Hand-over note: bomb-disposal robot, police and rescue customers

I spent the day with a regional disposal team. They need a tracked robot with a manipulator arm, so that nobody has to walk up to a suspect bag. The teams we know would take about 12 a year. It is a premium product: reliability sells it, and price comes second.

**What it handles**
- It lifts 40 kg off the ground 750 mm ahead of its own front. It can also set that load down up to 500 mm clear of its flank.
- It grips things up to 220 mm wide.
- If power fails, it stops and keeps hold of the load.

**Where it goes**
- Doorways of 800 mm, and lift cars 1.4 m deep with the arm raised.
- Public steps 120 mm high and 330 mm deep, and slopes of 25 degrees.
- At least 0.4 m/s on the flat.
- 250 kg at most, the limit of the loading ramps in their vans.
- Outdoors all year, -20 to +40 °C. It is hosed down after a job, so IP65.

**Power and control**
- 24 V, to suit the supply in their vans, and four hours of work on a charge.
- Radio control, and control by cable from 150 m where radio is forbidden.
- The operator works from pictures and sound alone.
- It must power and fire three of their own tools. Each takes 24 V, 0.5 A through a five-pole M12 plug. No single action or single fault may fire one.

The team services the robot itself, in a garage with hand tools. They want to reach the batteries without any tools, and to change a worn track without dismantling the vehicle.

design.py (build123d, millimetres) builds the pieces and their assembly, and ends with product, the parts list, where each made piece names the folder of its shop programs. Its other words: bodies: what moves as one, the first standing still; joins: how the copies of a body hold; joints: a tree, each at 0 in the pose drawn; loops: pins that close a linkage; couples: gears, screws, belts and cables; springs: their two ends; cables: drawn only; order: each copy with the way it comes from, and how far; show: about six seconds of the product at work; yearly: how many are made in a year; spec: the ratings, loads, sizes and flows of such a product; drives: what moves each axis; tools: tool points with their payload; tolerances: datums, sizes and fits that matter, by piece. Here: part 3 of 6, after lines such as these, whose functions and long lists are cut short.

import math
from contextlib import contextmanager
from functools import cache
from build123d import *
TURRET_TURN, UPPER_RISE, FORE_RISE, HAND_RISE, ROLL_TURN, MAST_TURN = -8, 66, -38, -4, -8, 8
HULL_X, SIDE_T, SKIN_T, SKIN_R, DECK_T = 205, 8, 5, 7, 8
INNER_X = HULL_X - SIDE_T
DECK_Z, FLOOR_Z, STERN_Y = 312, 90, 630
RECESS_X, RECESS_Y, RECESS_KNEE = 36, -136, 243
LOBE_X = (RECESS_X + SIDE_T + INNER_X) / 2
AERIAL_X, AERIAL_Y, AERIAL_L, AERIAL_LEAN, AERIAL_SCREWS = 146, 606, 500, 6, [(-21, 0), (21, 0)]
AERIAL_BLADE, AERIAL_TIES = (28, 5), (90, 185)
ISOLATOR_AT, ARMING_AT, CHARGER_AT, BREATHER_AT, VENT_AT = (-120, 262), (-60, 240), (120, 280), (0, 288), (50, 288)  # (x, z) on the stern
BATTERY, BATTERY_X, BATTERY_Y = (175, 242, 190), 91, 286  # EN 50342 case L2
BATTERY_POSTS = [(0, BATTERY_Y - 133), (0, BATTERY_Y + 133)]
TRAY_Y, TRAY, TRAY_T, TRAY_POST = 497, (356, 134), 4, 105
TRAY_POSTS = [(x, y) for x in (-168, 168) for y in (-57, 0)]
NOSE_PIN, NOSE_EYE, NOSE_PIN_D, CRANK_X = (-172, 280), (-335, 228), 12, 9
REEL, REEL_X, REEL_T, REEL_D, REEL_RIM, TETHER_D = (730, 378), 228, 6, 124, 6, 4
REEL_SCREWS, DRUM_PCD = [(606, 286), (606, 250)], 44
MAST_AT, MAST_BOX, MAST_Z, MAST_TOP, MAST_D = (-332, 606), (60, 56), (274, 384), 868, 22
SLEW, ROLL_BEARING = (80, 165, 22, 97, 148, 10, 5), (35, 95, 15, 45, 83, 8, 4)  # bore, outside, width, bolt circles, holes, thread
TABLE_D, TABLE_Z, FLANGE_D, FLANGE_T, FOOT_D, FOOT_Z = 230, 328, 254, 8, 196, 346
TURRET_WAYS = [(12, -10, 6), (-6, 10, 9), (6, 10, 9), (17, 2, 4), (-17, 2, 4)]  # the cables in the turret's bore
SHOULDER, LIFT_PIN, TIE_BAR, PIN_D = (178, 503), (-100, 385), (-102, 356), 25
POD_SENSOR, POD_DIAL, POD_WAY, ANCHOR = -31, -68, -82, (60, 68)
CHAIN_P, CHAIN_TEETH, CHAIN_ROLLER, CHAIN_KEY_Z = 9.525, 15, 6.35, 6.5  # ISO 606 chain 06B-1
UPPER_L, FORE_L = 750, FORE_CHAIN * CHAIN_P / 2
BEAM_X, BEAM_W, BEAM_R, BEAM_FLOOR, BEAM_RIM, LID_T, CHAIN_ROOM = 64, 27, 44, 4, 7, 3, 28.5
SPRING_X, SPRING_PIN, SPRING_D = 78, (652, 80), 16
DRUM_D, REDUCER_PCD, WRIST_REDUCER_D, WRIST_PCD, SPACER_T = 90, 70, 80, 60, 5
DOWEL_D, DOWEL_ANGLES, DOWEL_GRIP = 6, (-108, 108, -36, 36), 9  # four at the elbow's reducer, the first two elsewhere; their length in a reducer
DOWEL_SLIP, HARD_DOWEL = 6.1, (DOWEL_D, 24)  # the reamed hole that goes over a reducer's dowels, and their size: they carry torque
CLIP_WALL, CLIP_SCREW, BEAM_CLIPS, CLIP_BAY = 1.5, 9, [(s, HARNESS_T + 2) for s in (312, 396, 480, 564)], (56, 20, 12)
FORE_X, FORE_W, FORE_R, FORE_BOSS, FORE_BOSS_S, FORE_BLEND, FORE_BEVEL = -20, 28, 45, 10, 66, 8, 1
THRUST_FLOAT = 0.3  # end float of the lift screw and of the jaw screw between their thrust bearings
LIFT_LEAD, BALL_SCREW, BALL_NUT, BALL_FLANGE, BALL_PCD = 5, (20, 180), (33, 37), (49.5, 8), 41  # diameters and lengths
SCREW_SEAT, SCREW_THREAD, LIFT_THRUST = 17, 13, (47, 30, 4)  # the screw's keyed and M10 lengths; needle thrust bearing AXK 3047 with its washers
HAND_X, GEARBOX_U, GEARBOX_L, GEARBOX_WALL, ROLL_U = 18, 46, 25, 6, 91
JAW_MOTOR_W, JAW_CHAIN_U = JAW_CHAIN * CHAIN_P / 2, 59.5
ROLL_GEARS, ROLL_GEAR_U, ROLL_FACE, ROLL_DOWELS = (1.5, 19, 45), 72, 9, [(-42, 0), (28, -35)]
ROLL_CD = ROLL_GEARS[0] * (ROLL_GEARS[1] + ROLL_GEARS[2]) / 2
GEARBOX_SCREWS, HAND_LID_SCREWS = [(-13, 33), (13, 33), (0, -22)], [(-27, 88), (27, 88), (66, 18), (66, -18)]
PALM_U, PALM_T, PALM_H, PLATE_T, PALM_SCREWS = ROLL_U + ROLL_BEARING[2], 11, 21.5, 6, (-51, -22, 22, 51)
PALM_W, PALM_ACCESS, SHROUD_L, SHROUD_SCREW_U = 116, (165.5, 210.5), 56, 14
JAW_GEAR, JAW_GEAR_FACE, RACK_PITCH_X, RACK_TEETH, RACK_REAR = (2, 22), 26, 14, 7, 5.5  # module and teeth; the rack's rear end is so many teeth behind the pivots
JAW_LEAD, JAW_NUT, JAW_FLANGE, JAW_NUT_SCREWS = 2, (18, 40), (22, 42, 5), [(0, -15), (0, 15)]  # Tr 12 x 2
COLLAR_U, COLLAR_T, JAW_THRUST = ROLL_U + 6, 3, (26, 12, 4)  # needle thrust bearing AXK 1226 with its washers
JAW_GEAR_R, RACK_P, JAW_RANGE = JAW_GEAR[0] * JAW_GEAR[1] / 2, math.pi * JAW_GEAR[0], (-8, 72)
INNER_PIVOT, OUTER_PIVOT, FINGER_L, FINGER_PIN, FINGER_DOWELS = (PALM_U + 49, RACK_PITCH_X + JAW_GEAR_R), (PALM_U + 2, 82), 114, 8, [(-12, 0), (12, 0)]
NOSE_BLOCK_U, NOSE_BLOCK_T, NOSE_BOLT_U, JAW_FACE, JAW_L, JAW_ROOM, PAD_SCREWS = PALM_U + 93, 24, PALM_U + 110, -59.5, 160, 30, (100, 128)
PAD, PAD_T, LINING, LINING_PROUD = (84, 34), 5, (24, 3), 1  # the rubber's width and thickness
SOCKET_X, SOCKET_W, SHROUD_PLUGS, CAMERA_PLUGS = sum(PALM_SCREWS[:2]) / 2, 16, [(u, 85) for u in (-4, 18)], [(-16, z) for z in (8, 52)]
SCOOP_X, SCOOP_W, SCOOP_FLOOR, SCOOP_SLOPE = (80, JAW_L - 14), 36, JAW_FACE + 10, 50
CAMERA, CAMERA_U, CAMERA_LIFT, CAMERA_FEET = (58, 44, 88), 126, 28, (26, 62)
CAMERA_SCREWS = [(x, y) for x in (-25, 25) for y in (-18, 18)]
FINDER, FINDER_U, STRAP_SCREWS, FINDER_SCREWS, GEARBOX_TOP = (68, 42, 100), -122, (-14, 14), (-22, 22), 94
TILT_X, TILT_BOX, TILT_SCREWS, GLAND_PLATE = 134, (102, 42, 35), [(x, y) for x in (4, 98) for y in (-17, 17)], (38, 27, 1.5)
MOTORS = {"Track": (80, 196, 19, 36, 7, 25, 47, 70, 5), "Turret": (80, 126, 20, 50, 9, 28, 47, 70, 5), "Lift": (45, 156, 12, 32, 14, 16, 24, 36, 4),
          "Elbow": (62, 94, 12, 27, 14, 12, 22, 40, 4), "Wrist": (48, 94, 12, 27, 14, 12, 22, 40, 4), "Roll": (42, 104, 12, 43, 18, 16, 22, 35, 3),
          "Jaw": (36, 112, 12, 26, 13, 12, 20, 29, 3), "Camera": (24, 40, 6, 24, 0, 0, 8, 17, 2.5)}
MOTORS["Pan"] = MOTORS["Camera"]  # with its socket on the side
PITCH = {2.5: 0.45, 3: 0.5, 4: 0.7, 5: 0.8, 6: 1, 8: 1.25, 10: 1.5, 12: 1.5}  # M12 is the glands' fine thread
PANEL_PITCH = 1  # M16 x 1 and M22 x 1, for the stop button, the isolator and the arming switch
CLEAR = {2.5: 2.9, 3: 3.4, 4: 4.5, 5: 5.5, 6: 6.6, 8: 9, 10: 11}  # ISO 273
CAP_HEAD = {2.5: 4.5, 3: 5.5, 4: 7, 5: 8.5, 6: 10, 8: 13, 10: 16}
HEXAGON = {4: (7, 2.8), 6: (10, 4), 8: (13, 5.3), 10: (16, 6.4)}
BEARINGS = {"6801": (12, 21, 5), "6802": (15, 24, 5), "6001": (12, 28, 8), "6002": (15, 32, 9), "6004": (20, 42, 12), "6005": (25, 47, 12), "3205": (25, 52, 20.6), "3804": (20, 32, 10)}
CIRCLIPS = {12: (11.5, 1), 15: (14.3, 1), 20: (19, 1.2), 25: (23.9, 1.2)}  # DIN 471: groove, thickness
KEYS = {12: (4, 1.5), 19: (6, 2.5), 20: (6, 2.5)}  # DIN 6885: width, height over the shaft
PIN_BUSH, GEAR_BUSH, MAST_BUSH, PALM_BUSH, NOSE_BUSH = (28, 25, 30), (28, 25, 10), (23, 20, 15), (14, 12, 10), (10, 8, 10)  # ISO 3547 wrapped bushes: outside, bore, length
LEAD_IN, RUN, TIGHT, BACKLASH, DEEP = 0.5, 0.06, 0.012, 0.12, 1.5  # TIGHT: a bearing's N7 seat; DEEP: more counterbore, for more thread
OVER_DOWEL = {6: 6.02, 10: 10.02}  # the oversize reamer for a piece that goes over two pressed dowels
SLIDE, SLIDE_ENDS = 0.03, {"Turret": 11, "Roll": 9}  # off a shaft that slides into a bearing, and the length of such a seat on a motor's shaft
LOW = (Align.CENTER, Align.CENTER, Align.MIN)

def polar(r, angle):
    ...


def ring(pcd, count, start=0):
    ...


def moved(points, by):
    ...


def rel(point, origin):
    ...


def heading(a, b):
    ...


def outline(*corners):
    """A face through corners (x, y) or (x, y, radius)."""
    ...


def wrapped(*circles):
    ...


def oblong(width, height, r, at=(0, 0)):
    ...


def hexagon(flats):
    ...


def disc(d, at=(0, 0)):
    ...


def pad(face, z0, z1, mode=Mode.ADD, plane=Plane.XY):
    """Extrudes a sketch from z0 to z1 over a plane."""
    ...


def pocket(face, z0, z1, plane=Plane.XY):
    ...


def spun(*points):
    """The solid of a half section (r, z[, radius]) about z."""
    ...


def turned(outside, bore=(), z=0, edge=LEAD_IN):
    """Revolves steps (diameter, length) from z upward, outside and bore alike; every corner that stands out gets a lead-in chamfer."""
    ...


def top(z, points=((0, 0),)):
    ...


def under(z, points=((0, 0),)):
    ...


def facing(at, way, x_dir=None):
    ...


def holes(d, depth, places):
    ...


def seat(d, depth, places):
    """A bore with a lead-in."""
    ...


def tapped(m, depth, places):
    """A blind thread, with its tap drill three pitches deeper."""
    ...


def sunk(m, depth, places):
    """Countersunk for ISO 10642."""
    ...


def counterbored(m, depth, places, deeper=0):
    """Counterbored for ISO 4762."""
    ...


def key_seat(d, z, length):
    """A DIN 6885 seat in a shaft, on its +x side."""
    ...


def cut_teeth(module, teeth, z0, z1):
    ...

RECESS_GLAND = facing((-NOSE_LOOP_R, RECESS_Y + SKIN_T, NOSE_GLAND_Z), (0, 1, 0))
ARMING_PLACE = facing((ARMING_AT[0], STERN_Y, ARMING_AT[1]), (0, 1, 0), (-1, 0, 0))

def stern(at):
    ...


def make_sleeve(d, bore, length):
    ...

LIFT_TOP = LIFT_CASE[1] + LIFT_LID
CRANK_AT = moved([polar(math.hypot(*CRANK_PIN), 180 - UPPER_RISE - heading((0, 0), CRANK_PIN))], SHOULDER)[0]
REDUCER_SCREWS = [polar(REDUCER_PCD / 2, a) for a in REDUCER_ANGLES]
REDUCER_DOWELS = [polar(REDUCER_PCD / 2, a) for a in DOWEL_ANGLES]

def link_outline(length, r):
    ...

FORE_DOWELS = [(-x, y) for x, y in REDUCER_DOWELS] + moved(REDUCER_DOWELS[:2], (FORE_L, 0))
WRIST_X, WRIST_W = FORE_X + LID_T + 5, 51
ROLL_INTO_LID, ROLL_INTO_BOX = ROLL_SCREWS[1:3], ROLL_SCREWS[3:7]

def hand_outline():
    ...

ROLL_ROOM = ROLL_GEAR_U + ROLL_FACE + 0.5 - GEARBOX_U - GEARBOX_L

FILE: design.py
SHROUD_SIDES = [facing((s * 33, w, SHROUD_L - GEARBOX_U + u), (s, 0, 0)) for u, w in SHROUD_PLUGS for s in (-1, 1)]


def make_motor_shroud():
    with BuildPart() as part:
        pad(oblong(66, GEARBOX_TOP - 44, 5, (0, (GEARBOX_TOP + 44) / 2)), 0, SHROUD_L)
        pocket(oblong(38, 80, 19, (0, JAW_MOTOR_W - 21)), 0, SHROUD_L)
        tapped(4, 9, [facing((x, GEARBOX_TOP, SHROUD_L - GEARBOX_U + SHROUD_SCREW_U), (0, 1, 0)) for x in STRAP_SCREWS])
        tapped(2.5, 6, SHROUD_SIDES)  # threads for accessories
    return part.part


def make_roll_housing():
    thick, (_, outside, width) = ROLL_U - GEARBOX_U - GEARBOX_L, BEARINGS["6001"]
    with BuildPart() as part:
        pad(hand_outline(), 0, 4)
        pad(hand_outline() & oblong(200, 100, 0, (0, -1)), 4, thick)
        holes(73, ROLL_ROOM, under(0))  # for the roll gear
        holes(56, thick, top(thick))
        holes(66, 1, top(thick))  # clear of the roll bearing's inner ring
        holes(34, ROLL_ROOM, under(0, [(ROLL_CD, 0)]))
        seat(outside - TIGHT, width, under(ROLL_ROOM, [(ROLL_CD, 0)]))  # this bearing carries the shaft's end, and 1.6 of the 2.05 kN on the pinion at the peak
        pocket(disc(outside - 5, (ROLL_CD, 0)), ROLL_ROOM, ROLL_ROOM + width + 0.5)
        holes(32, 2, under(0, [(0, JAW_MOTOR_W)]))  # for the sprocket's hub
        holes(OVER_DOWEL[DOWEL_D], 12, under(0, ROLL_DOWELS))
        tapped(4, 12, top(thick, ROLL_INTO_LID))
        holes(CLEAR[4], thick, top(thick, ROLL_INTO_BOX + HAND_LID_SCREWS))
    return part.part


def make_roll_gear():
    module, _, teeth = ROLL_GEARS
    with BuildPart() as part:
        turned([(module * (teeth + 2), ROLL_FACE), (54, ROLL_U - ROLL_GEAR_U - ROLL_FACE), (ROLL_BEARING[0] - RUN, 4)], [(13, COLLAR_U - JAW_THRUST[2] - ROLL_GEAR_U), (JAW_THRUST[0] + 0.2, 0)], edge=0.3)
        cut_teeth(module, teeth, 0, ROLL_FACE)
        sunk(4, ROLL_U - ROLL_GEAR_U, under(0, ring(ROLL_BEARING[3], 4)))
    return part.part


def make_palm():
    floor = COLLAR_U + COLLAR_T + JAW_THRUST[2] + THRUST_FLOAT - PALM_U
    with BuildPart() as part:
        pad(oblong(PALM_W, 2 * PALM_H, 0), 1, PALM_T)
        pad(disc(54) & oblong(60, 2 * PALM_H, 0), 0, 1)
        pad(disc(ROLL_BEARING[0] - RUN), -4, 0)
        holes(JAW_THRUST[0] + 0.2, floor + 4, under(-4))  # the gripping thrust bears here
        seat(PALM_BUSH[0], PALM_T - floor, under(floor))
        sunk(4, PALM_T, top(PALM_T, ring(ROLL_BEARING[3], 4, 45)))
        holes(9, PALM_T, top(PALM_T, [polar(ROLL_BEARING[4] / 2, a) for a in PALM_ACCESS]))  # the driver reaches the bearing's screws
        tapped(4, 10, [facing((x, s * PALM_H, 6), (0, s, 0)) for x in PALM_SCREWS for s in (-1, 1)])
    return part.part


def make_nose_block():
    with BuildPart() as part:  # it ties the plates' noses, and steadies the screw's end; it takes no thrust
        pad(oblong(26, 2 * PALM_H, 0), 0, NOSE_BLOCK_T)
        seat(NOSE_BUSH[0], NOSE_BUSH[2] + 1, under(0))
        holes(CLEAR[6], 2 * PALM_H, [facing((0, PALM_H, NOSE_BOLT_U - NOSE_BLOCK_U), (0, 1, 0))])
    return part.part


RACK_U, RACK_L = INNER_PIVOT[0] - RACK_REAR * RACK_P, RACK_TEETH * RACK_P


def make_jaw_rack():
    module = JAW_GEAR[0]
    flank = lambda out: RACK_P / 4 + BACKLASH / 2 + out * math.tan(math.radians(20))
    gap = [(out, s * flank(out)) for out, s in ((-1.25 * module, -1), (1.1 * module, -1), (1.1 * module, 1), (-1.25 * module, 1))]
    with BuildPart() as part:  # toothed on both sides; the gripper's plates keep it from turning
        pad(oblong(2 * (RACK_PITCH_X + module), 2 * PALM_H - 0.2, 0), 0, RACK_L)
        pocket(Sketch([outline(*[(s * (RACK_PITCH_X + x), k * RACK_P + z) for x, z in gap]) for k in range(RACK_TEETH + 1) for s in (-1, 1)]), -PALM_H, PALM_H, Plane.XZ)
        seat(JAW_NUT[0], RACK_L, top(RACK_L))
        tapped(5, 10, top(RACK_L, JAW_NUT_SCREWS))
    return part.part


def make_finger_gear(stock=0):
    """stock is what the drill leaves in its holes, which are ground after hardening."""
    module, teeth = JAW_GEAR
    with BuildPart() as part:  # 2.9 kN on a tooth at the full grip, 170 MPa at its root
        turned([(module * (teeth + 2), JAW_GEAR_FACE)], edge=0.3)
        cut_teeth(module, teeth, 0, JAW_GEAR_FACE)
        holes(FINGER_PIN - stock, JAW_GEAR_FACE, top(JAW_GEAR_FACE))
        holes(DOWEL_D - stock, JAW_GEAR_FACE, top(JAW_GEAR_FACE, FINGER_DOWELS))
    return part.part


def make_finger_bar():
    with BuildPart() as part:
        pad(wrapped((0, 0, 19), (45, -70, -61), (FINGER_L, 0, 10), (45, 70, -61)), 0, 8)
        holes(FINGER_PIN, 8, top(8, [(0, 0), (FINGER_L, 0)]))
        holes(DOWEL_D, 8, top(8, FINGER_DOWELS))
    return part.part


def make_finger_sleeve():
    return make_sleeve(14, FINGER_PIN + 0.1, JAW_GEAR_FACE)


def make_finger_link():
    with BuildPart() as part:
        pad(link_outline(FINGER_L, 10), -21, 21)
        holes(FINGER_PIN, 42, top(21, [(0, 0), (FINGER_L, 0)]))
    return part.part


PLATE_SCREWS = [(PALM_U + 6, x) for x in PALM_SCREWS]


def make_gripper_plate():
    half = [(PALM_U + 1, 50, 8), (OUTER_PIVOT[0] - 12, 68, 8), (OUTER_PIVOT[0] - 12, OUTER_PIVOT[1] + 12, 11), (OUTER_PIVOT[0] + 10, OUTER_PIVOT[1] + 12, 12), (NOSE_BLOCK_U + NOSE_BLOCK_T + 1, 15, 10)]
    with BuildPart() as part:
        pad(outline(*half, *[(u, -x, r) for u, x, r in half[::-1]]), 0, PLATE_T)
        holes(FINGER_PIN, PLATE_T, top(PLATE_T, [(u, s * x) for u, x in (INNER_PIVOT, OUTER_PIVOT) for s in (-1, 1)]))
        sunk(4, PLATE_T, top(PLATE_T, PLATE_SCREWS))
        sunk(4, PLATE_T, under(0, [(CAMERA_U + z, 0) for z in CAMERA_FEET]))
        holes(CLEAR[6], PLATE_T, top(PLATE_T, [(NOSE_BOLT_U, 0)]))
    return part.part


SOCKET_FEET = [x - SOCKET_X for x in PALM_SCREWS[:2]]


def make_socket_bracket():
    foot, head = SOCKET_FEET[1] + 6, 9
    with BuildPart() as part:  # it stands on the upper plate, under two of the palm's screws
        pad(outline((-foot, 0), (foot, 0), (foot, PLATE_T), (head, PLATE_T), (head, SOCKET_W + head, 6), (-head, SOCKET_W + head, 6), (-head, PLATE_T), (-foot, PLATE_T)), 0, 10)
        holes(12, 10, top(10, [(0, SOCKET_W)]))
        sunk(4, PLATE_T, [facing((x, PLATE_T, 5), (0, 1, 0)) for x in SOCKET_FEET])
    return part.part


RAMP = Plane((SCOOP_X[0], SCOOP_FLOOR, 0), x_dir=(*polar(1, -SCOOP_SLOPE), 0), z_dir=(*polar(1, 90 - SCOOP_SLOPE), 0))


def make_jaw(ramp=True):
    height, inner = PALM_H + PLATE_T, rel(INNER_PIVOT, OUTER_PIVOT)
    with BuildPart() as part:  # x runs ahead from the outer link's pin, y outward
        pad(outline((-12, 11, 8), (-12, -12, 10), (26, JAW_FACE, 12), (JAW_L, JAW_FACE), (JAW_L, JAW_FACE + 14, 4), (24, 11, 14)), -height, height)
        pocket(oblong(90, 2 * PALM_H, 6.5, (inner[0] - 30, 0)), JAW_ROOM, 70, Plane.XZ)  # room for the finger bars
        pocket(oblong(50, 2 * PALM_H, 6.5, (-9, 0)), -20, JAW_ROOM, Plane.XZ)  # and for the link
        pocket(oblong(SCOOP_X[1] - SCOOP_X[0], SCOOP_W, 6.5, (sum(SCOOP_X) / 2, 0)), -20, -SCOOP_FLOOR, Plane.XZ)
        if ramp:
            pocket(oblong(100, SCOOP_W, 6.5, (-50, 0)), 0, 40, RAMP)
        for s in (-1, 1):
            pocket(outline((JAW_L - 34, s * height), (JAW_L, s * (height - 11)), (JAW_L, s * height)), -20, 70, Plane.XZ)
        holes(FINGER_PIN, 2 * height, top(height, [(0, 0), inner]))
        for d, x in zip((4, CLEAR[4]), PAD_SCREWS):
            holes(d, SCOOP_FLOOR - JAW_FACE, [facing((x, JAW_FACE, 0), (0, -1, 0))])
    return part.part


PAD_X, LINING_Z = JAW_L - PAD[0] / 2, PAD_T + LINING_PROUD - LINING[1]


def make_jaw_pad():
    with BuildPart() as part:
        pad(oblong(*PAD, 3, (PAD_X, 0)), 0, PAD_T)
        pocket(oblong(PAD[0] + 2, LINING[0], 0, (PAD_X, 0)), LINING_Z, PAD_T)  # the lining's bed
        for x in range(JAW_L - 77, JAW_L - 5, 5):
            pocket(oblong(2.6, PAD[1] + 2, 0, (x, 0)), PAD_T - 1, PAD_T)  # serrations
        sunk(4, LINING_Z, top(LINING_Z, [(x, 0) for x in PAD_SCREWS]))
    return part.part


def make_jaw_lining():
    width, thickness = LINING
    with BuildPart() as part:  # at a friction of 0.7, 560 N a jaw hold 784 N, twice the load
        pad(oblong(PAD[0], width - 0.2, 1, (PAD_X, 0)), 0, thickness)
        holes(9.5, thickness, top(thickness, [(x, 0) for x in PAD_SCREWS]))
    return part.part


def make_finder_strap():
    with BuildPart() as part:  # x runs ahead from the wrist axis
        pad(outline((FINDER_U - FINDER[0] / 2, -22, 4), (-20, -22, 10), (-10, -30, 4), (GEARBOX_U + GEARBOX_L, -30, 4), (GEARBOX_U + GEARBOX_L, 30, 4), (-10, 30, 4), (-20, 22, 10), (FINDER_U - FINDER[0] / 2, 22, 4)), 0, 4)
        sunk(4, 4, top(4, [(u, x) for u in (SHROUD_SCREW_U, GEARBOX_U + 12) for x in STRAP_SCREWS]))
        sunk(4, 4, under(0, [(FINDER_U + u, 0) for u in FINDER_SCREWS]))
    return part.part


# ======== Camera heads; z is the line of sight
GRIPPER_EYES, MAST_EYES = [(-9, 0), (15, 9), (15, -9)], [(0, 0), (-21, 0), (21, 0)]  # lens, lamp, lamp
CAMERA_SIDES = [facing((s * CAMERA[0] / 2, y, z), (s, 0, 0)) for y, z in CAMERA_PLUGS for s in (-1, 1)]


def make_camera_housing(upright):
    (width, height, length), lens = CAMERA, (MAST_EYES if upright else GRIPPER_EYES)[0][0]
    with BuildPart() as part:
        pad(oblong(width, height, 4), 0, length)
        pocket(outline((-27, -10, 5.5), (-17, -17, 5.5), (17, -17, 5.5), (27, -10, 5.5), (27, 10, 5.5), (17, 17, 5.5), (-17, 17, 5.5), (-27, 10, 5.5)), length - 18, length)
        pocket(oblong(24 - lens, 22, 8.5, (lens / 2, 0)), length - 40, length)  # for the camera module
        holes(16, length - 48, top(length - 40))
        holes(12, 8, under(0))
        tapped(3, 8, top(length, CAMERA_SCREWS))
        feet = [facing((-width / 2, 0, z), (-1, 0, 0)) if upright else facing((0, -height / 2, z), (0, -1, 0)) for z in CAMERA_FEET]
        tapped(4, 7.5, feet)
        if not upright:
            tapped(2.5, 6, CAMERA_SIDES)  # threads for accessories
    return part.part


def make_gripper_camera_housing():
    return make_camera_housing(False)


def make_mast_camera_housing():
    return make_camera_housing(True)


def make_camera_face(eyes):
    with BuildPart() as part:
        pad(oblong(*CAMERA[:2], 4), 0, LID_T)
        holes(20, LID_T, top(LID_T, eyes[:1]))
        holes(10, LID_T, top(LID_T, eyes[1:]))
        sunk(3, LID_T, top(LID_T, CAMERA_SCREWS))
    return part.part


def make_gripper_camera_face():
    return make_camera_face(GRIPPER_EYES)


def make_mast_camera_face():
    return make_camera_face(MAST_EYES)


def make_camera_riser():
    with BuildPart() as part:
        pad(oblong(66, 30, 8), 0, CAMERA_LIFT)
        holes(CLEAR[4], CAMERA_LIFT, top(CAMERA_LIFT, [(z - sum(CAMERA_FEET) / 2, 0) for z in CAMERA_FEET]))
    return part.part


# ======== Bought parts
def make_screw(standard, m, length):
    head = {"ISO4762": (CAP_HEAD[m], m), "ISO7380": (1.9 * m if m < 6 else 1.75 * m, 0.55 * m)}.get(standard)
    shank = [(m / 2, 0.1 * m - length), (0.4 * m, -length), (0, -length)]
    with BuildPart() as part:
        if standard == "ISO4762":
            add(spun((0, m), (0.45 * head[0], m), (head[0] / 2, 0.9 * m), (head[0] / 2, 0), (m / 2, 0), *shank))
        elif standard == "ISO7380":
            add(spun((0, head[1]), (0.22 * head[0], head[1]), (0.42 * head[0], 0.55 * head[1]), (head[0] / 2, 0.15 * head[1]), (head[0] / 2, 0), (m / 2, 0), *shank))
        elif standard == "ISO10642":
            add(spun((0, 0), (1.12 * m, 0), (m / 2, -0.62 * m), *shank))
        else:
            add(spun((0, 0), (m / 2, 0), *shank))
        if standard == "ISO4017":
            pad(hexagon(HEXAGON[m][0]), 0, HEXAGON[m][1])
        else:
            pocket(hexagon((0.8 if standard == "ISO4762" else 0.55) * m), (head[1] if head else 0) - 0.45 * m, m)
    return part.part


def make_nut(m):
    flats, (body, height) = HEXAGON[m][0], {4: (3.2, 5), 6: (5.2, 7), 10: (8.4, 11.4)}[m]
    with BuildPart() as part:
        pad(hexagon(flats), 0, body)
        pad(disc(0.94 * flats), body, height)  # the nylon insert's collar
        holes(m, height, top(height))
    return part.part


def make_panel_nut(m):
    with BuildPart() as part:
        pad(hexagon(m + 4), 0, 4)
        holes(m, 4, top(4))
    return part.part


def make_grommet(hole, panel, ways):
    with BuildPart() as part:
        turned([(1.25 * hole, 2), (hole, panel), (1.25 * hole, 2)], z=-2)
        for x, y, d in ways:
            holes(d, panel + 4, top(panel + 2, [(x, y)]))
    return part.part


def make_cable_seal():
    with BuildPart() as part:
        turned([(53, 10)])
        for x, y, d in TURRET_WAYS:
            holes(d, 10, top(10, [(x, y)]))
    return part.part


def make_ring(d, bore, length):
    with BuildPart() as part:
        turned([(d, length)], [(bore, 0)], edge=0)
    return part.part


def make_bearing_ring(size, outer):
    bore, outside, width = BEARINGS[size]
    race, ball = bore / 2 + 0.16 * (outside - bore), 0.06 * (outside - bore)
    ridge = lambda gap: [(race + gap, 0), (race + gap, width / 2 - ball), (race + gap + ball, width / 2), (race + gap, width / 2 + ball), (race + gap, width)]
    with BuildPart() as part:
        add(spun(*ridge(0.1), (outside / 2, width), (outside / 2, 0)) if outer else spun(*ridge(0), (bore / 2, width), (bore / 2, 0)))
    return part.part


def make_crossed_ring(size, outer):
    bore, outside, width, inner_pcd, outer_pcd, count, m = size
    race, roller = (inner_pcd + outer_pcd) / 4, 0.28 * width
    ridge = lambda gap: [(race + gap, 0), (race + gap, width / 2 - roller), (race + gap / 4 + roller, width / 2), (race + gap, width / 2 + roller), (race + gap, width)]
    with BuildPart() as part:
        if outer:
            add(spun(*ridge(0.25), (outside / 2, width), (outside / 2, 0)))
            counterbored(m, width, top(width, ring(outer_pcd, count, 22.5 * (count == 8))))
        else:
            add(spun(*ridge(-0.25), (bore / 2, width), (bore / 2, 0)))
            holes(m, width, top(width, ring(inner_pcd, count)))
    return part.part


def make_circlip(d):
    root, thick = CIRCLIPS[d]
    with BuildPart() as part:
        pad(disc(root + 0.21 * d, (-0.026 * d, 0)), 0, thick)
        pad(oblong(0.4 * d, 0.58 * d, 0, (root / 2, 0)) & disc(root + 0.4 * d), 0, thick)  # the lugs
        holes(root, thick, top(thick))
        pocket(oblong(2 * d, 0.18 * d, 0, (d, 0)), 0, thick)
        holes(0.1 * d, thick, top(thick, [(root / 2 + 0.07 * d, s * 0.19 * d) for s in (-1, 1)]))
    return part.part


def key_shape(d, z, length):
    width, proud = KEYS[d]
    pad(oblong(width, length, width / 2, (0, z + length / 2)), d / 2 + proud - width, d / 2 + proud, plane=Plane.YZ)


def make_key(d, length):
    with BuildPart() as part:
        key_shape(d, 0, length)
    return part.part


def make_motor_case(motor):
    d, length, shaft, _, _, _, pilot, pcd, m = MOTORS[motor]
    with BuildPart() as part:  # from the rear: encoder, brake if it has one, motor, gearbox
        turned([(0.8 * d, 0.1 * length), (d - 1, 0.16 * length), (d - 3, 0.02 * length), (d - 1, 0.37 * length), (d, 0.35 * length), (pilot - RUN, 2)], [(0, length - 8), (shaft + 0.2, 0)], -length, 0.4)
        holes(m, 10, top(0, ring(pcd, 4, 45)))
        if motor in ("Track", "Turret", "Roll", "Pan"):
            pocket(oblong(14, 7, 1, (0, 6 - length)), 0.4 * d - 4, d, Plane.XZ)  # keyed socket
        else:
            pocket(oblong(12, 7, 1), -length, 4 - length)
    return part.part


def make_motor_shaft(motor):
    _, _, d, length, key_from, key_l = MOTORS[motor][:6]
    end = SLIDE_ENDS.get(motor)  # its supplier grinds it to fit the outer bearing
    with BuildPart() as part:
        turned([(d, length + 7.9 - end), (d - SLIDE, end)] if end else [(d, length + 7.9)], z=-7.9, edge=0.3)
        if key_l:
            key_shape(d, key_from, key_l)
        else:
            pocket(oblong(2, d, 0, (d / 2 + 0.5, 0)), 8, length)
    return part.part


ELBOW_REDUCER_L, WRIST_REDUCER_L = BEAM_X - SPACER_T - FORE_X - LID_T, WRIST_X + WRIST_W - 6 - FORE_X - LID_T


def make_reducer_flange(wrist):
    with BuildPart() as part:
        turned([(WRIST_REDUCER_D - 1, 12), (50, 14)], [(12.2, 0)])
        holes(6, 12, under(0, [(x if wrist else -x, y) for x, y in REDUCER_SCREWS]))
        holes(DOWEL_D, DOWEL_GRIP, under(0, REDUCER_DOWELS[:2] if wrist else FORE_DOWELS[:4]))
    return part.part


def make_elbow_reducer_housing():
    with BuildPart() as part:
        turned([(DRUM_D, ELBOW_REDUCER_L - 1)], [(WRIST_REDUCER_D, 11.2), (50.2, 14), (12.2, 0)], 1)
        holes(6, 12, top(ELBOW_REDUCER_L, REDUCER_SCREWS))
        holes(DOWEL_SLIP, DOWEL_GRIP, top(ELBOW_REDUCER_L, REDUCER_DOWELS))
    return part.part


def make_wrist_reducer_housing():
    with BuildPart() as part:
        turned([(WRIST_REDUCER_D - RUN, WRIST_REDUCER_L - 12.2)], [(50.2, 14), (12.2, 12), (0, 0)], 12.2)
        holes(5, 10, top(WRIST_REDUCER_L, ring(WRIST_PCD, 6)))
    return part.part


def make_reducer_input(z0, z1, key_z):
    with BuildPart() as part:
        turned([(12 - SLIDE, z1 - z0)], z=z0, edge=0.3)
        key_shape(12, key_z, 12)
    return part.part


def make_chain(halves, gap_angle):
    """06B-1 round two sprockets, the first of which has a gap at gap_angle."""
    r, run, step = CHAIN_P / 2 / math.sin(math.pi / CHAIN_TEETH), halves / 2, 360 / CHAIN_TEETH
    span, pins = run * CHAIN_P, []
    for k in range(halves + CHAIN_TEETH):
        back, s = divmod(k + (90 - gap_angle) / step % 1, run + CHAIN_TEETH / 2)
        x, y = (s * CHAIN_P, r) if s < run else moved([polar(r, 90 - (s - run) * step)], (span, 0))[0]
        pins.append((span - x, -y) if back else (x, y))
    plates = Face(link_outline(span, r + 4.1).outer_wire(), [link_outline(span, r - 4.1).outer_wire()])
    with BuildPart() as part:
        pad(plates, 2.86, 5.4)
        pad(plates, -5.4, -2.86)
        add([Pos(x, y, -6.75) * Solid.make_cylinder(CHAIN_ROLLER / 2, 13.5) for x, y in pins])
    return part.part

SCREW_NUT_Z = LIFT_TOP - SCREW_SEAT


def make_ball_screw():
    with BuildPart() as part:  # its supplier machines the end, and fits the key and the stop collar
        turned([(10, SCREW_THREAD), (12, SCREW_SEAT), BALL_SCREW, (26, 3)], z=SCREW_NUT_Z - SCREW_THREAD, edge=0.3)
        key_shape(12, SCREW_NUT_Z + 0.5, SCREW_SEAT - 1)
    return part.part


def make_ball_nut():
    with BuildPart() as part:
        turned([BALL_FLANGE, (BALL_NUT[0] - RUN, BALL_NUT[1])], [(BALL_SCREW[0] + 0.1, 0)], -BALL_FLANGE[1], 0.2)
        counterbored(4, BALL_FLANGE[1], under(-BALL_FLANGE[1], ring(BALL_PCD, 6)))
    return part.part


def make_jaw_screw():
    start = JAW_CHAIN_U - 2
    with BuildPart() as part:  # ends machined by its supplier; z is u
        turned([(12 - RUN, COLLAR_U - start), (24, COLLAR_T), (12 - RUN, NOSE_BLOCK_U - 1 - COLLAR_U - COLLAR_T), (NOSE_BUSH[1] - RUN, NOSE_BUSH[2] + 1)], z=start, edge=0.3)
        key_seat(12, JAW_CHAIN_U, 12)
    return part.part


def make_jaw_nut():
    width, height, thickness = JAW_FLANGE
    with BuildPart() as part:
        turned([(JAW_NUT[0] - RUN, JAW_NUT[1])], z=-JAW_NUT[1])
        pad(oblong(width, height, 6), 0, thickness)
        holes(12.1, JAW_NUT[1] + thickness, top(thickness))
        sunk(5, thickness, top(thickness, JAW_NUT_SCREWS))
    return part.part


NOSE_SHUT = math.dist(NOSE_PIN, NOSE_EYE)


def make_nose_actuator_case():
    with BuildPart() as part:
        turned([(56, 52), (54, 2), (56, 70), (58, 8), (47, 20), (30, 9)], [(0, 72), (20.1, 0)], -20, 1.5)
        pad(disc(22), -RECESS_X + 0.3, RECESS_X - 0.3, plane=Plane.YZ)
        pocket(disc(NOSE_PIN_D + 0.1), -RECESS_X, RECESS_X, Plane.YZ)
        holes(9, 2.5, [facing((s * 28, 0, 88), (s, 0, 0)) for s in (-1, 1)])
    return part.part


def make_nose_actuator_rod():
    with BuildPart() as part:
        turned([(20, NOSE_SHUT - 53 - 20), (14, 10)], z=53)
        pad(disc(26, (0, NOSE_SHUT)), -CRANK_X + 0.3, CRANK_X - 0.3, plane=Plane.YZ)
        pocket(disc(NOSE_PIN_D + 0.1, (0, NOSE_SHUT)), -CRANK_X, CRANK_X, Plane.YZ)
    return part.part


def coils(r, depth, z0, z1, pitch):
    """The flank of a close winding."""
    count = round((z1 - z0) / pitch)
    return [(r - depth * (k % 2 == 0), z0 + (z1 - z0) * k / count / 2) for k in range(2 * count + 1)]


SPRING_END = moved([polar(math.hypot(*SPRING_PIN), 180 - UPPER_RISE - heading((0, 0), SPRING_PIN))], SHOULDER)[0]
ANCHOR_AT = moved([ANCHOR], SHOULDER)[0]
SPRING_L = math.dist(SPRING_END, ANCHOR_AT)


def make_balance_spring():
    hook = lambda place: place * Solid.revolve(Plane.XZ.location * disc(2.4, (5.22, 0)), 250, Axis.Z)
    with BuildPart() as part:  # closely wound, with a long lower leg; its 157 coils are drawn as fewer
        add(spun((0, 108), *coils(SPRING_D / 2, 1.2, 108, SPRING_L - 14, 4.4), (0, SPRING_L - 14)))
        holes(SPRING_D - 4.8, SPRING_L - 126, under(110))
        turned([(2.4, 104)], z=5.2, edge=0)
        turned([(2.4, 9.8)], z=SPRING_L - 15, edge=0)
        add(hook(Plane((0, 0, 0), x_dir=(0, 0, 1), z_dir=(1, 0, 0)).location * Rot(0, 0, -15)))
        add(hook(Plane((0, 0, SPRING_L), x_dir=(0, 0, -1), z_dir=(0, 1, 0)).location * Rot(0, 0, -15)))
    return part.part


DRUM_L = 2 * (REEL_X - 8.5)


def make_cable_drum():
    with BuildPart() as part:
        add(spun((4, 0), *coils(REEL_D / 2, 0.7, 0, DRUM_L, TETHER_D), (4, DRUM_L)))
        holes(4, 10, top(DRUM_L, ring(DRUM_PCD, 3)) + under(0, ring(DRUM_PCD, 3)))
    return part.part


def make_battery():
    with BuildPart() as part:
        pad(oblong(*BATTERY[:2], 6), 0, BATTERY[2])
        for y in (-95, 95):
            pad(disc(17, (50, y)), BATTERY[2], BATTERY[2] + 14)  # EN 50342 posts
    return part.part


def make_module(width, length, height, screws):
    """A potted unit on a flange, with a row of keyed sockets."""
    with BuildPart() as part:
        pad(oblong(width, length, 3), 0, 3)
        pad(oblong(width, length - 24, 3), 3, height)
        pocket(oblong(width - 14, 10, 1, (0, 22 - length / 2)), height - 6, height)
        holes(CLEAR[4], 3, top(3, screws))
    return part.part


def make_gland(cable):
    with BuildPart() as part:  # drawn tight on its cable
        turned([(12, 6), (13.4, 13), (11, 6)], [(cable, 0)], -6, 0.5)
        for z0, z1 in ((0, 4.6), (5.6, 12)):
            pad(hexagon(14) - disc(10), z0, z1)
    return part.part


def make_conduit_fitting(stem):
    with BuildPart() as part:
        turned([(stem, 6), (15, 9), (14, 7)], [(9.2, 0)], -6, 0.5)
        pad(hexagon(15) - disc(9.2), 0, 4)
    return part.part


def make_elbow_fitting():
    with BuildPart() as part:
        turned([(12, 6), (17, 26)], [(9.2, 26), (0, 0)], -6, 1)
        pad(disc(16, (0, 0)), 0, 36, plane=Plane((0, 0, 16), z_dir=(0, 1, 0)))
        holes(9.2, 36, [facing((0, 36, 16), (0, 1, 0))])
    return part.part


def make_fitting(*steps, z):
    with BuildPart() as part:
        turned(steps, z=z, edge=0.8)
    return part.part


def make_arming_switch():
    with BuildPart() as part:  # with its key drawn out
        turned([(20, 24), (22, 14), (30, 6), (16, 2)], z=-38, edge=0.8)
        pad(oblong(3, 2.4, 0, (0, 11.4)), -3, 0)  # the lug that keeps it from turning
        pocket(oblong(2, 9, 0), 2, 8)
    return part.part


def make_lamp():
    with BuildPart() as part:
        add(spun((0, -12), (4.95, -12), (4.95, 0), (8, 0), (8, 7), (7, 7), (2.5, 2), (0, 4)))
    return part.part


def make_microphone():
    with BuildPart() as part:
        add(spun((0, -14), (17.95, -14), (17.95, 0), (25, 0), (25, 4), (22, 6), (19, 2), (13, 2), (11, 6), (0, 6)))
    return part.part


def make_wing_screw():
    with BuildPart() as part:
        add(spun((0, -16), (2.5, -16), (2.5, 0), (5.5, 0), (4.5, 7), (0, 7)))
        pad(outline((-4, 1), (4, 1), (13, 7, 2), (12, 13, 3), (0, 7), (-12, 13, 3), (-13, 7, 2)), -1, 1, plane=Plane.XZ)
    return part.part


AERIAL_ROOT = Pos(0, 0, 1) * Rot(-AERIAL_LEAN, 0, 0)


def make_aerial():
    with BuildPart() as part:
        pad(oblong(54, 18, 4), 0, 5)
        holes(CLEAR[4], 5, top(5, AERIAL_SCREWS))
        with Locations(AERIAL_ROOT):
            Box(*AERIAL_BLADE, 0.6 * AERIAL_L, align=LOW)
            Box(27, 2.5, AERIAL_L, align=LOW)
    return part.part


def make_rangefinder():
    length, width, height = FINDER
    with BuildPart() as part:  # it looks along +x
        pad(oblong(length, height, 6, (0, height / 2)), -width / 2, width / 2, plane=Plane.XZ)
        pocket(oblong(width - 7, height - 8, 1, (0, height / 2)), length / 2 - 2, length, Plane.YZ)
        holes(6, 1.5, [facing((x, s * width / 2, z), (0, s, 0)) for x in (-26, 26) for z in (9, height - 9) for s in (-1, 1)])
        holes(4, 10, under(0, [(u, 0) for u in FINDER_SCREWS]))
    return part.part


def make_rangefinder_window():
    length, width, height = FINDER
    with BuildPart() as part:
        pad(oblong(width - 7.2, height - 8.2, 1, (0, height / 2)), length / 2 - 2, length / 2 - 0.5, plane=Plane.YZ)
        for z, d in ((68, 24), (42, 18), (20, 12)):
            pad(disc(d, (0, z)) - disc(d - 4, (0, z)), length / 2 - 0.5, length / 2 + 1, plane=Plane.YZ)
    return part.part


def make_bullet_camera():
    with BuildPart() as part:
        for x, d in ((10, 24), (-13, 18)):
            pad(disc(d, (x, 18)), -26, 28, plane=Plane.XZ)
            holes(d - 6, 3, [facing((x, -28, 18), (0, -1, 0))])
        pad(oblong(30, 24, 3), 0, 14)
        holes(4, 8, under(0))
    return part.part


def make_o_ring():
    with BuildPart() as part:
        Torus((TABLE_D - 3.8 + 3) / 2, 1.5)
    return part.part


def make_shoulder_screw():
    grip = 2 * (PALM_H + PLATE_T)
    with BuildPart() as part:
        turned([(6, 11), (FINGER_PIN - 0.04, grip), (13, 5.5)], z=-grip - 11, edge=0.4)
        pocket(hexagon(4), 2, 6)
    return part.part


def make_cable_tie(width, height):
    with BuildPart() as part:
        pad(oblong(width + 2.4, height + 2.4, 1.2) - oblong(width, height, 0), -2.4, 2.4)
        pad(oblong(7, 5, 1, (0, height / 2 + 3)), -3.5, 3.5)
    return part.part


def make_round_tie(d):
    with BuildPart() as part:
        pad(disc(d + 2.4) - disc(d), -2.4, 2.4)
        pad(oblong(7, 5, 1, (0, d / 2 + 3)), -3.5, 3.5)
    return part.part


# ======== The robot, in the order in which it is put together
# Every screw is set with medium thread locker, which also seals those that pass a wall; the wing screws stay dry.
# Metal flanges, lids and covers without a gasket are bedded in flange sealant. Locker, sealant, grease and weld beads aren't drawn
GREEN, WHITE, BRIGHT, GREY = "#2c4a26 paint", "white paint", "aluminium", "#9a9c98 paint"
PLATE, BAR, STEEL, FRAME, SHAFT, STAINLESS, BRONZE = "aluminium 5052-H32", "aluminium 6061-T6", "mild steel S235", "structural steel S355", "alloy steel 42CrMo4", "stainless steel 304", "phosphor bronze"
MADE = {(PLATE, WHITE): "Hull side left, Hull side right, Hull tub, Nose lobe, Recess cheek, Recess wall, Deck, Battery frame, Reel plate, Reel bracket",
        (BAR, WHITE): "Turret ring, Battery post, Tray post, Reel bar, Reel flange, Crank flange",
        (PLATE, GREEN): "Deck cover, Hatch, Button hatch",
        (PLATE, BRIGHT): "Battery bar, Tray, Rating plate, Data plate, Wheel cap, Idler cap, Roller cap, Sprocket cap, Beam cover, Left beam cover, Elbow plate, Forearm cover, Wrist plate, Elbow spacer, Pod lid, Tilt lid, Gripper camera face, Mast camera face, Finder strap",
        (BAR, BRIGHT): "Wheel hub, Roller hub, Lever spacer, Sprocket hub, Drive housing, Motor bracket, Pinion bridge, Turret table, Pod, Junction box, Conduit box, Elbow barrel, Barrel boss, Forearm duct, Elbow barrel cap, Wrist barrel cap, Tilt box, Wrist housing, Hand gearbox, Motor shroud, Roll housing, Palm, Nose block, Finger link, Gripper plate, Socket bracket, Jaw, Gripper camera housing, Mast camera housing, Mast lid, Mast table",
        (BAR, GREY): "Turret flange, Cheek, Lift case, Lift lid, Lift tube, Radio box, Mast box, Mast clamp, Camera riser, Tilt stub",
        (BAR, GREEN): "Left beam, Right beam, Forearm",
        (BAR, "black paint"): "Wrist barrel",
        (FRAME, GREEN): "Inner lever, Outer lever, Shoulder crank",
        (FRAME, WHITE): "Front cross bar, Rear cross bar, Cross bar end, Lever crank, Rail, Rail brace, Rail stub, Rail post, Post cap, Rail ear, Rail foot",
        (FRAME, "zinc steel"): "Rocker, Rocker hub, Wheel axle",
        (STEEL, "zinc steel"): "Axle washer, Bogie spacer, Tie bar, Inner shoulder sleeve, Outer shoulder sleeve, Spring arm, Spring anchor, Spring post, Pin washer, Lift sleeve, Rod sleeve, Finger sleeve, Jaw pad, Bogie stop, Stop washer, Reel crank",
        ("steel C45", "zinc steel"): "Idler axle, Roller axle, Elbow journal, Finger bar",
        (SHAFT, "zinc steel"): "Front axle, Rear axle, Nose pin, Crank pin, Drive shaft, Shoulder journal, Lift pin, Rod pin",
        (SHAFT, "blackened steel"): "Jack shaft, Turret gear, Turret pinion, Lift gear, Screw gear, Roll pinion, Roll gear, Chain sprocket, Jaw sprocket, Jaw rack, Finger gear",
        (STAINLESS, "stainless steel"): "Lift rod, Mast spigot, Mast pole, Mast collar, Tilt sleeve",
        (BRONZE, "bronze"): "Pivot bush, Reel bush, Idler washer, Elbow cap, Wrist cap",
        ("acetal (POM)", "#a85a1c plastic"): "Inner sprocket, Outer sprocket",
        ("acetal (POM)", "white plastic"): "Chain tensioner, Elbow tensioner, Cable clip",
        ("rubber CR", "#4b453c rubber"): "Track",
        ("rubber NR", "#2e2c28 rubber"): "Wheel tyre, Roller tyre",
        ("rubber NBR", "black rubber"): "Jaw lining",
        ("foam", "black rubber"): "Cover gasket, Hatch gasket",
        ("felt", "#8c8a84 rubber"): "Drag washer",
        ("FR4", "green"): "Control board"}
pieces, makers, places, bodies, joins, joints, couples, drives, stacks = {}, {}, {}, {"hull": []}, [], [], [], [], [[]]
for (material, finish), names in MADE.items():
    for name in names.split(", "):
        folder = name.lower().replace(" ", "_")
        pieces[name], makers[name] = {"folder": folder, "material": material, "finish": finish}, (globals()["make_" + folder],)

X, Y, Z = Vector(1, 0, 0), Vector(0, 1, 0), Vector(0, 0, 1)
SIDES = ((1, "left"), (-1, "right"))
TURRET = Rot(0, 0, TURRET_TURN)
UPPER = TURRET * Pos(0, *SHOULDER) * Rot(-UPPER_RISE, 0, 0)
FORE = UPPER * Pos(0, -UPPER_L, 0) * Rot(UPPER_RISE - FORE_RISE, 0, 0)
HAND = FORE * Pos(0, -FORE_L, 0) * Rot(FORE_RISE - HAND_RISE, 0, 0)
GRIPPER = HAND * Pos(HAND_X, 0, 0) * Rot(0, -ROLL_TURN, 0) * Pos(-HAND_X, 0, 0)
LIFT = TURRET * Pos(0, *LIFT_PIN) * Rot(heading(LIFT_PIN, CRANK_AT) - 90, 0, 0) * Rot(0, 0, 180)
NOSE_DRIVE = Pos(0, *NOSE_PIN) * Rot(heading(NOSE_PIN, NOSE_EYE) - 90, 0, 0)
TILT = UPPER * Pos(TILT_X, -UPPER_L, 0) * Rot(UPPER_RISE, 0, 0)
MAST = Pos(*MAST_AT, 0)
FLIP = Rot(180, 0, 0)


def side(s, x, y=0, z=0):
    """A place x out on side s (1 is the left), its z pointing outward and its y up."""
    return Plane((s * x, y, z), x_dir=(0, s, 0), z_dir=(s, 0, 0)).location


def flat(s, x, thickness):
    """The place of a plate drawn in (y, z) that begins x out on side s."""
    return side(1, x if s > 0 else -x - thickness)


def along(link, s, x, at=0):
    """A place on a link's side s, its x running along the link."""
    return link * side(s, x, -at) * Rot(0, 0, 180 * (s > 0))


def ahead(u, x=0, w=0, link=HAND):
    """A place on the hand, its z running ahead."""
    return link * Plane((HAND_X + x, -u, w), x_dir=(1, 0, 0), z_dir=(0, -1, 0)).location


def rolled(u, w=0):
    return ahead(u, 0, w, GRIPPER)


def level(u, x, w, link=GRIPPER):
    """A place on the gripper, its x running ahead and its z up."""
    return link * Pos(HAND_X + x, -u, w) * Rot(0, 0, -90)


def point(place, x=0, y=0, z=0):
    return [round(v, 3) for v in (place * Pos(x, y, z)).position]


def way(place, x=0, y=0, z=1):
    return Vector([round(v, 6) for v in (place * Pos(x, y, z)).position - place.position])


def buy(name, what, material, finish, grams, *maker, **more):
    pieces[name], makers[name] = {"bought": what, **({"material": material, "finish": finish, "grams": grams} if material else {}), **more}, maker
    return name


def threads(m, where, depth, male=False):
    return [{"male": male, "d": m, "pitch": PITCH.get(m, PANEL_PITCH), "from": point(p), "to": point(p, z=-depth)} for p in where]


def copy(body, name, place):
    places.setdefault(name, []).append(place)
    bodies.setdefault(body, []).append(f"{name}-{len(places[name])}")
    return bodies[body][-1]


def step(copies, move):
    """move: the way out from the place, several in turn, or a word for what is laid in place."""
    if not stacks[-1] or move is None:
        how = {}
    elif isinstance(move, str):
        how = {"in_place": move}
    elif isinstance(move, list):
        how = {"path": [list(m) for m in move]}
    else:
        how = {"from": list(move.normalized()), "travel": round(move.length, 1)}
    stacks[-1].append({"put": list(copies), **how})


def put(body, name, place, move=60, join=None):
    """One copy; a number is a move along the place's own z."""
    made = copy(body, name, place)
    step([made], way(place) * move if isinstance(move, (int, float)) else move)
    if join:
        joins.extend([made, other, join[0]] for other in join[1:])
    return made


@contextmanager
def group(move):
    """What is built aside, and then goes in as one."""
    stacks.append([])
    yield
    steps = stacks.pop()
    name = next(s for s in steps if "put" in s)["put"][0].lstrip("@") + " group"
    stacks[-1].append({"group": name, "steps": steps})
    step(["@" + name], move)


SCREW_NAMES = {"ISO4762": "Cap screw", "ISO7380": "Button screw", "ISO10642": "Countersunk screw", "ISO4017": "Hexagon bolt", "ISO4026": "Set screw"}
CAP, BUTTON, SUNK, HEX, SET = SCREW_NAMES


def screws(body, standard, m, length, base, where, path=None):
    name = buy(f"{SCREW_NAMES[standard]} M{m}x{length}", f"{standard} M{m}x{length}", None, None, None, make_screw, standard, m, length)
    step([copy(body, name, base * p) for p in where], path or way(base * where[0]) * (length + 2))


def set_screw(body, hub, z, key_r, length=6, m=4):
    screws(body, SET, m, length, hub, [facing((key_r + length, 0, z), (1, 0, 0))])


def bearing(size, place, inner_body, outer_body, move):
    """Both rings of a sealed ball bearing; gives (inner, outer)."""
    double_row = lambda word: (f"double row angular contact ball bearing {size}-2RS", "bearing steel", "ground steel", {"3205": (60, 120), "3804": (9, 15)}[size][word == "outer"])
    sold = lambda word: double_row(word) if size.startswith("3") else (f"BEARING {size}", None, None, None)
    rings = [copy(body, buy(f"Bearing {size} {word}", *sold(word), make_bearing_ring, size, word == "outer"), place) for body, word in ((inner_body, "inner"), (outer_body, "outer"))]
    step(rings, way(place) * move)
    return rings


def thrust_bearing(title, size, place, seat_body, runner_body, move):
    """A needle cage between two washers; its seat lies at the place, its runner above."""
    outside, bore, width = size
    what, grams = f"needle thrust bearing AXK {bore}{outside} with two AS washers", round((outside ** 2 - bore ** 2) / 120)
    rings = [(seat_body, "seat", bore + 0.2, 0), (runner_body, "runner", bore, width / 2)]
    step([copy(body, buy(f"{title} {word}", what, "bearing steel", "ground steel", grams, make_ring, outside, d, width / 2), place * Pos(0, 0, z)) for body, word, d, z in rings], way(place) * move)


def crossed_bearing(title, size, grams, place, turn, inner_body, outer_body):
    bore, outside, width, inner_pcd, _, count, m = size
    what = f"bolted crossed roller bearing {bore} x {outside} x {width}"
    inner = buy(f"{title} inner", what, "bearing steel", "ground steel", grams[0], make_crossed_ring, size, False, threads=threads(m, top(width, ring(inner_pcd, count)), width))
    outer = buy(f"{title} outer", what, "bearing steel", "ground steel", grams[1], make_crossed_ring, size, True)
    step([copy(inner_body, inner, place * Rot(0, 0, turn)), copy(outer_body, outer, place)], way(place) * 40)


def circlip(body, d, place, move=12):
    return put(body, buy(f"Circlip {d}", f"external circlip DIN 471 {d}", "spring steel", "blackened steel", round(d * d * CIRCLIPS[d][1] / 360, 1), make_circlip, d, flexible=True), place, move)


def key(body, d, length, place, shaft):
    return put(body, buy(f"Key {KEYS[d][0]}x{length}", f"parallel key DIN 6885 A {KEYS[d][0]} x {KEYS[d][0]} x {length}", "steel C45", "steel", round(KEYS[d][0] ** 2 * length / 135, 1), make_key, d, length), place, way(place, 1, 0, 0) * 8)


def gland(body, place, cable, move=8):
    return put(body, buy(f"Gland for {cable} mm", "brass cable gland M12 x 1.5, cable 3 to 6.5 mm, IP68", "brass", "nickel", 15, make_gland, cable, threads=threads(12, top(0), 6, True)), place, move)


def ferrule(body, wall, place):
    return put(body, buy("Ferrule", "conduit ferrule 12 mm, bonded", "brass", "nickel", 10, make_conduit_fitting, 11.9), place, 8, ("glue", wall))


def plain_bush(body, housing, size, place, move=35):
    outside, bore, length = size
    name = buy(f"Plain bush {bore}x{length}", f"wrapped composite bush {bore} x {outside} x {length}", "steel", "bronze", round((outside ** 2 - bore ** 2) * length / 170), make_ring, *size)
    put(body, name, place, move, ("press", housing))


def lip_seal(body, housing, name, outside, shaft, width, place, move):
    """Drawn as sold, a little larger than its seat and smaller than its shaft."""
    grams = round((outside ** 2 - shaft ** 2) * width / 900)
    put(body, buy(name, f"{name.lower()} {shaft} x {outside} x {width}", "rubber NBR", "black rubber", grams, make_ring, outside + 0.2, shaft - 0.8, width), place, move, ("press", housing))


def dowels(body, housing, length, base, where, d=DOWEL_D):
    """Each is pressed in until its end lies at its place."""
    hard = (f"hardened dowel pin {d} m6 x {length}, steel, ISO 8734", "hardened steel, 60 HRC", "ground steel", 5.3)
    sold = hard if (d, length) == HARD_DOWEL else (f"ISO2338 {d}x{length}", None, None, None)
    name = buy(f"Dowel {d}x{length}", *sold, lambda: make_fitting((d, length), z=0))
    return [put(body, name, base * place, length + 4, ("press", housing)) for place in where]


def grommet(body, place, hole, panel, ways):
    name = buy(f"Grommet {hole}x{panel}", f"rubber grommet for a {hole} mm hole in a {panel} mm panel", "rubber EPDM", "black rubber", round(hole * hole / 140, 1), make_grommet, hole, panel, ways, flexible=True)
    put(body, name, place, panel + 6)


def cable_bush(body, wall, place, hole, bore, length, move):
    name = buy(f"Cable bush {hole}", f"push-in cable bush {hole} x {bore} x {length}", "rubber EPDM", "black rubber", round(hole * length / 130, 1), make_ring, hole + 0.3, bore, length)
    put(body, name, place, move, ("press", wall))


def hinge(name, on, moves, place, span=None, **more):
    joints.append({"name": name, "type": "hinge", "on": on, "moves": moves, "at": point(place), "axis": list(way(place)), **({"range": list(span)} if span else {}), **more})
    return name


def press(a, *others):
    joins.extend([a, b, "press"] for b in others)


def retain(shaft, inner):
    """Where no anvil can back a press, the ring slides on by hand, in anaerobic bearing retainer of medium strength."""
    joins.append([shaft, inner, "glue"])


# Each axis that has a range knows its angle at switch-on, from a multi-turn absolute encoder on its motor
MOTOR_DATA = {"Track": ("24 V 400 W, 48 rpm, 70 N m, brake and encoder", 5600), "Turret": ("24 V 100 W, 7 rpm, 70 N m, brake and absolute encoder", 3200),
              "Lift": ("24 V 150 W, 75 rpm, 15 N m, brake and absolute encoder", 1300), "Elbow": ("24 V 200 W, 200 rpm, 6.5 N m, brake and absolute encoder", 1400),
              "Wrist": ("24 V 70 W, 200 rpm, 2.5 N m, brake and absolute encoder", 800), "Roll": ("24 V 40 W, 12 rpm, 20 N m, brake and absolute encoder", 750),
              "Jaw": ("24 V 40 W, 38 rpm, 6 N m, absolute encoder", 520), **dict.fromkeys(("Camera", "Pan"), ("24 V 2 W, 5 rpm, 0.8 N m, absolute encoder", 80))}


def motor(kind, body, shaft_body, place, turn, move):
    """A geared motor, its shaft turned so far; gives (case, shaft)."""
    rating, grams = MOTOR_DATA[kind]
    shaft_grams = round(MOTORS[kind][2] ** 2 * (MOTORS[kind][3] + 8) / 160)
    what = f"planetary gear motor {MOTORS[kind][0]} mm, {rating}"
    case = buy(f"{kind} motor", what, "steel", GREY if kind == "Lift" else "black paint", grams - shaft_grams, make_motor_case, kind, threads=threads(MOTORS[kind][8], top(0, ring(MOTORS[kind][7], 4, 45)), 10))
    shaft = buy(f"{kind} motor shaft", what, "steel", "steel", shaft_grams, make_motor_shaft, kind)
    pair = [copy(body, case, place), copy(shaft_body, shaft, place * Rot(0, 0, turn))]
    step(pair, way(place) * move if isinstance(move, (int, float)) else move)
    return pair


def motor_screws(kind, body, place, through, length, standard=SUNK):
    screws(body, standard, MOTORS[kind][8], length, place, top(through, ring(MOTORS[kind][7], 4, 45)))


def sprocket(body, place, move=30, name="Chain sprocket", key_z=CHAIN_KEY_Z):
    made = put(body, name, place, move)
    set_screw(body, place, key_z, 6 + KEYS[12][1])
    return made


def chain(title, body, place, halves, gap_angle):
    links = halves + CHAIN_TEETH
    return put(body, buy(f"{title} chain", f"roller chain 06B-1, {links} pitches", "steel", "grey steel", round(3.9 * links), make_chain, halves, gap_angle), place, "wound")  # closed by a joining link, and drawn as one ring


def tensioner(body, place, wall, head=SUNK, name="Chain tensioner"):
    """On the inside of a wall, with its screw outside."""
    put(body, name, place, 30)
    screws(body, head, 5, 16, place, under(-wall))


def cable_clips(body, cover, where):
    """On a cover's inside, which is its z = 0."""
    for at in where:
        put(body, "Cable clip", cover * Pos(*at), 10)
    screws(body, SUNK, 3, 8, cover, under(-LID_T, moved(where, (0, CLIP_SCREW))))


def drive(joint, by, rated, peak, speed, brake=True, **more):
    drives.append({"joint": joint, "by": by, "rated": rated, "peak": peak, "speed": speed, "brake": brake, **more})


# ---- Hull weldment
tub = put("hull", "Hull tub", Pos())
FLOOR_TOP = FLOOR_Z + SKIN_T
put("hull", "Battery frame", Pos(0, BATTERY_Y, FLOOR_TOP), 240, ("weld", tub))
for at in BATTERY_POSTS:
    put("hull", "Battery post", Pos(*at, FLOOR_TOP), 240, ("weld", "Battery frame-1"))
for at in moved(TRAY_POSTS, (0, TRAY_Y)):
    put("hull", "Tray post", Pos(*at, FLOOR_TOP), 240, ("weld", tub))
walls = [put("hull", f"Hull side {word}", side(s, INNER_X), 30, ("weld", tub)) for s, word in SIDES]
for (s, _), wall in zip(SIDES, walls):
    lobe = put("hull", "Nose lobe", Pos(s * LOBE_X, 0, 0), -Y * 150, ("weld", wall, tub))
    put("hull", "Recess cheek", flat(s, RECESS_X, SIDE_T), Z * 200, ("weld", lobe))
put("hull", "Recess wall", Pos(), Z * 200, ("weld", "Recess cheek-1", "Recess cheek-2", tub))
deck = put("hull", "Deck", Pos(0, 0, DECK_Z - DECK_T), 30, ("weld", *walls, tub, "Nose lobe-1", "Nose lobe-2", "Recess wall-1"))
put("hull", "Turret ring", Pos(0, 0, DECK_Z), 50, ("weld", deck))
gland("hull", RECESS_GLAND, 5, [Y * 8, -Z * 30, Y * 120, Z * 130])
put("hull", buy("Isolator", "sealed battery isolator switch 24 V 100 A, M22", "PA6", "black plastic", 120, lambda: make_fitting((46, 36), (22, 14), (12, 4), (20, 12), z=-36 - SKIN_T), threads=threads(22, top(9), 14, True)), stern(ISOLATOR_AT), [-Y * 100, Z * 90])
put("hull", buy("Isolator nut", "panel nut M22 x 1", "brass", "nickel", 7, make_panel_nut, 22, threads=threads(22, top(4), 4)), stern(ISOLATOR_AT), 30)
put("hull", buy("Arming switch", "key switch 22 mm, 1 NO, 24 V 4 A, IP65, key free only when off", "brass", "nickel", 70, make_arming_switch, threads=threads(22, top(-3), 11, True)), ARMING_PLACE, 45)
put("hull", "Isolator nut", ARMING_PLACE * under(-SKIN_T)[0], [-Y * 100, Z * 110])
put("hull", buy("Charging socket", "circular power connector M12, L-coded, 16 A, with cap", "brass", "nickel", 25, lambda: make_fitting((12, 8), (18, 4), (15, 14), z=-8), threads=threads(12, top(0), 8, True)), stern(CHARGER_AT), 12)
BREATHER = buy("Breather", "membrane vent plug M12 x 1.5, IP68", "PA6", "black plastic", 3, lambda: make_fitting((12, 8), (17, 7), z=-8), threads=threads(12, top(0), 8, True))
put("hull", BREATHER, stern(BREATHER_AT), 12)
put("hull", buy("Battery vent", "hooded vent M12 x 1.5 with flame arrester and a nipple for two 6 mm hoses", "PA6", "black plastic", 8, lambda: make_fitting((9, 14), (12, 8), (18, 12), z=-22), threads=threads(12, top(0), 8, True)), stern(VENT_AT), 26)  # the batteries' gas never enters the hull
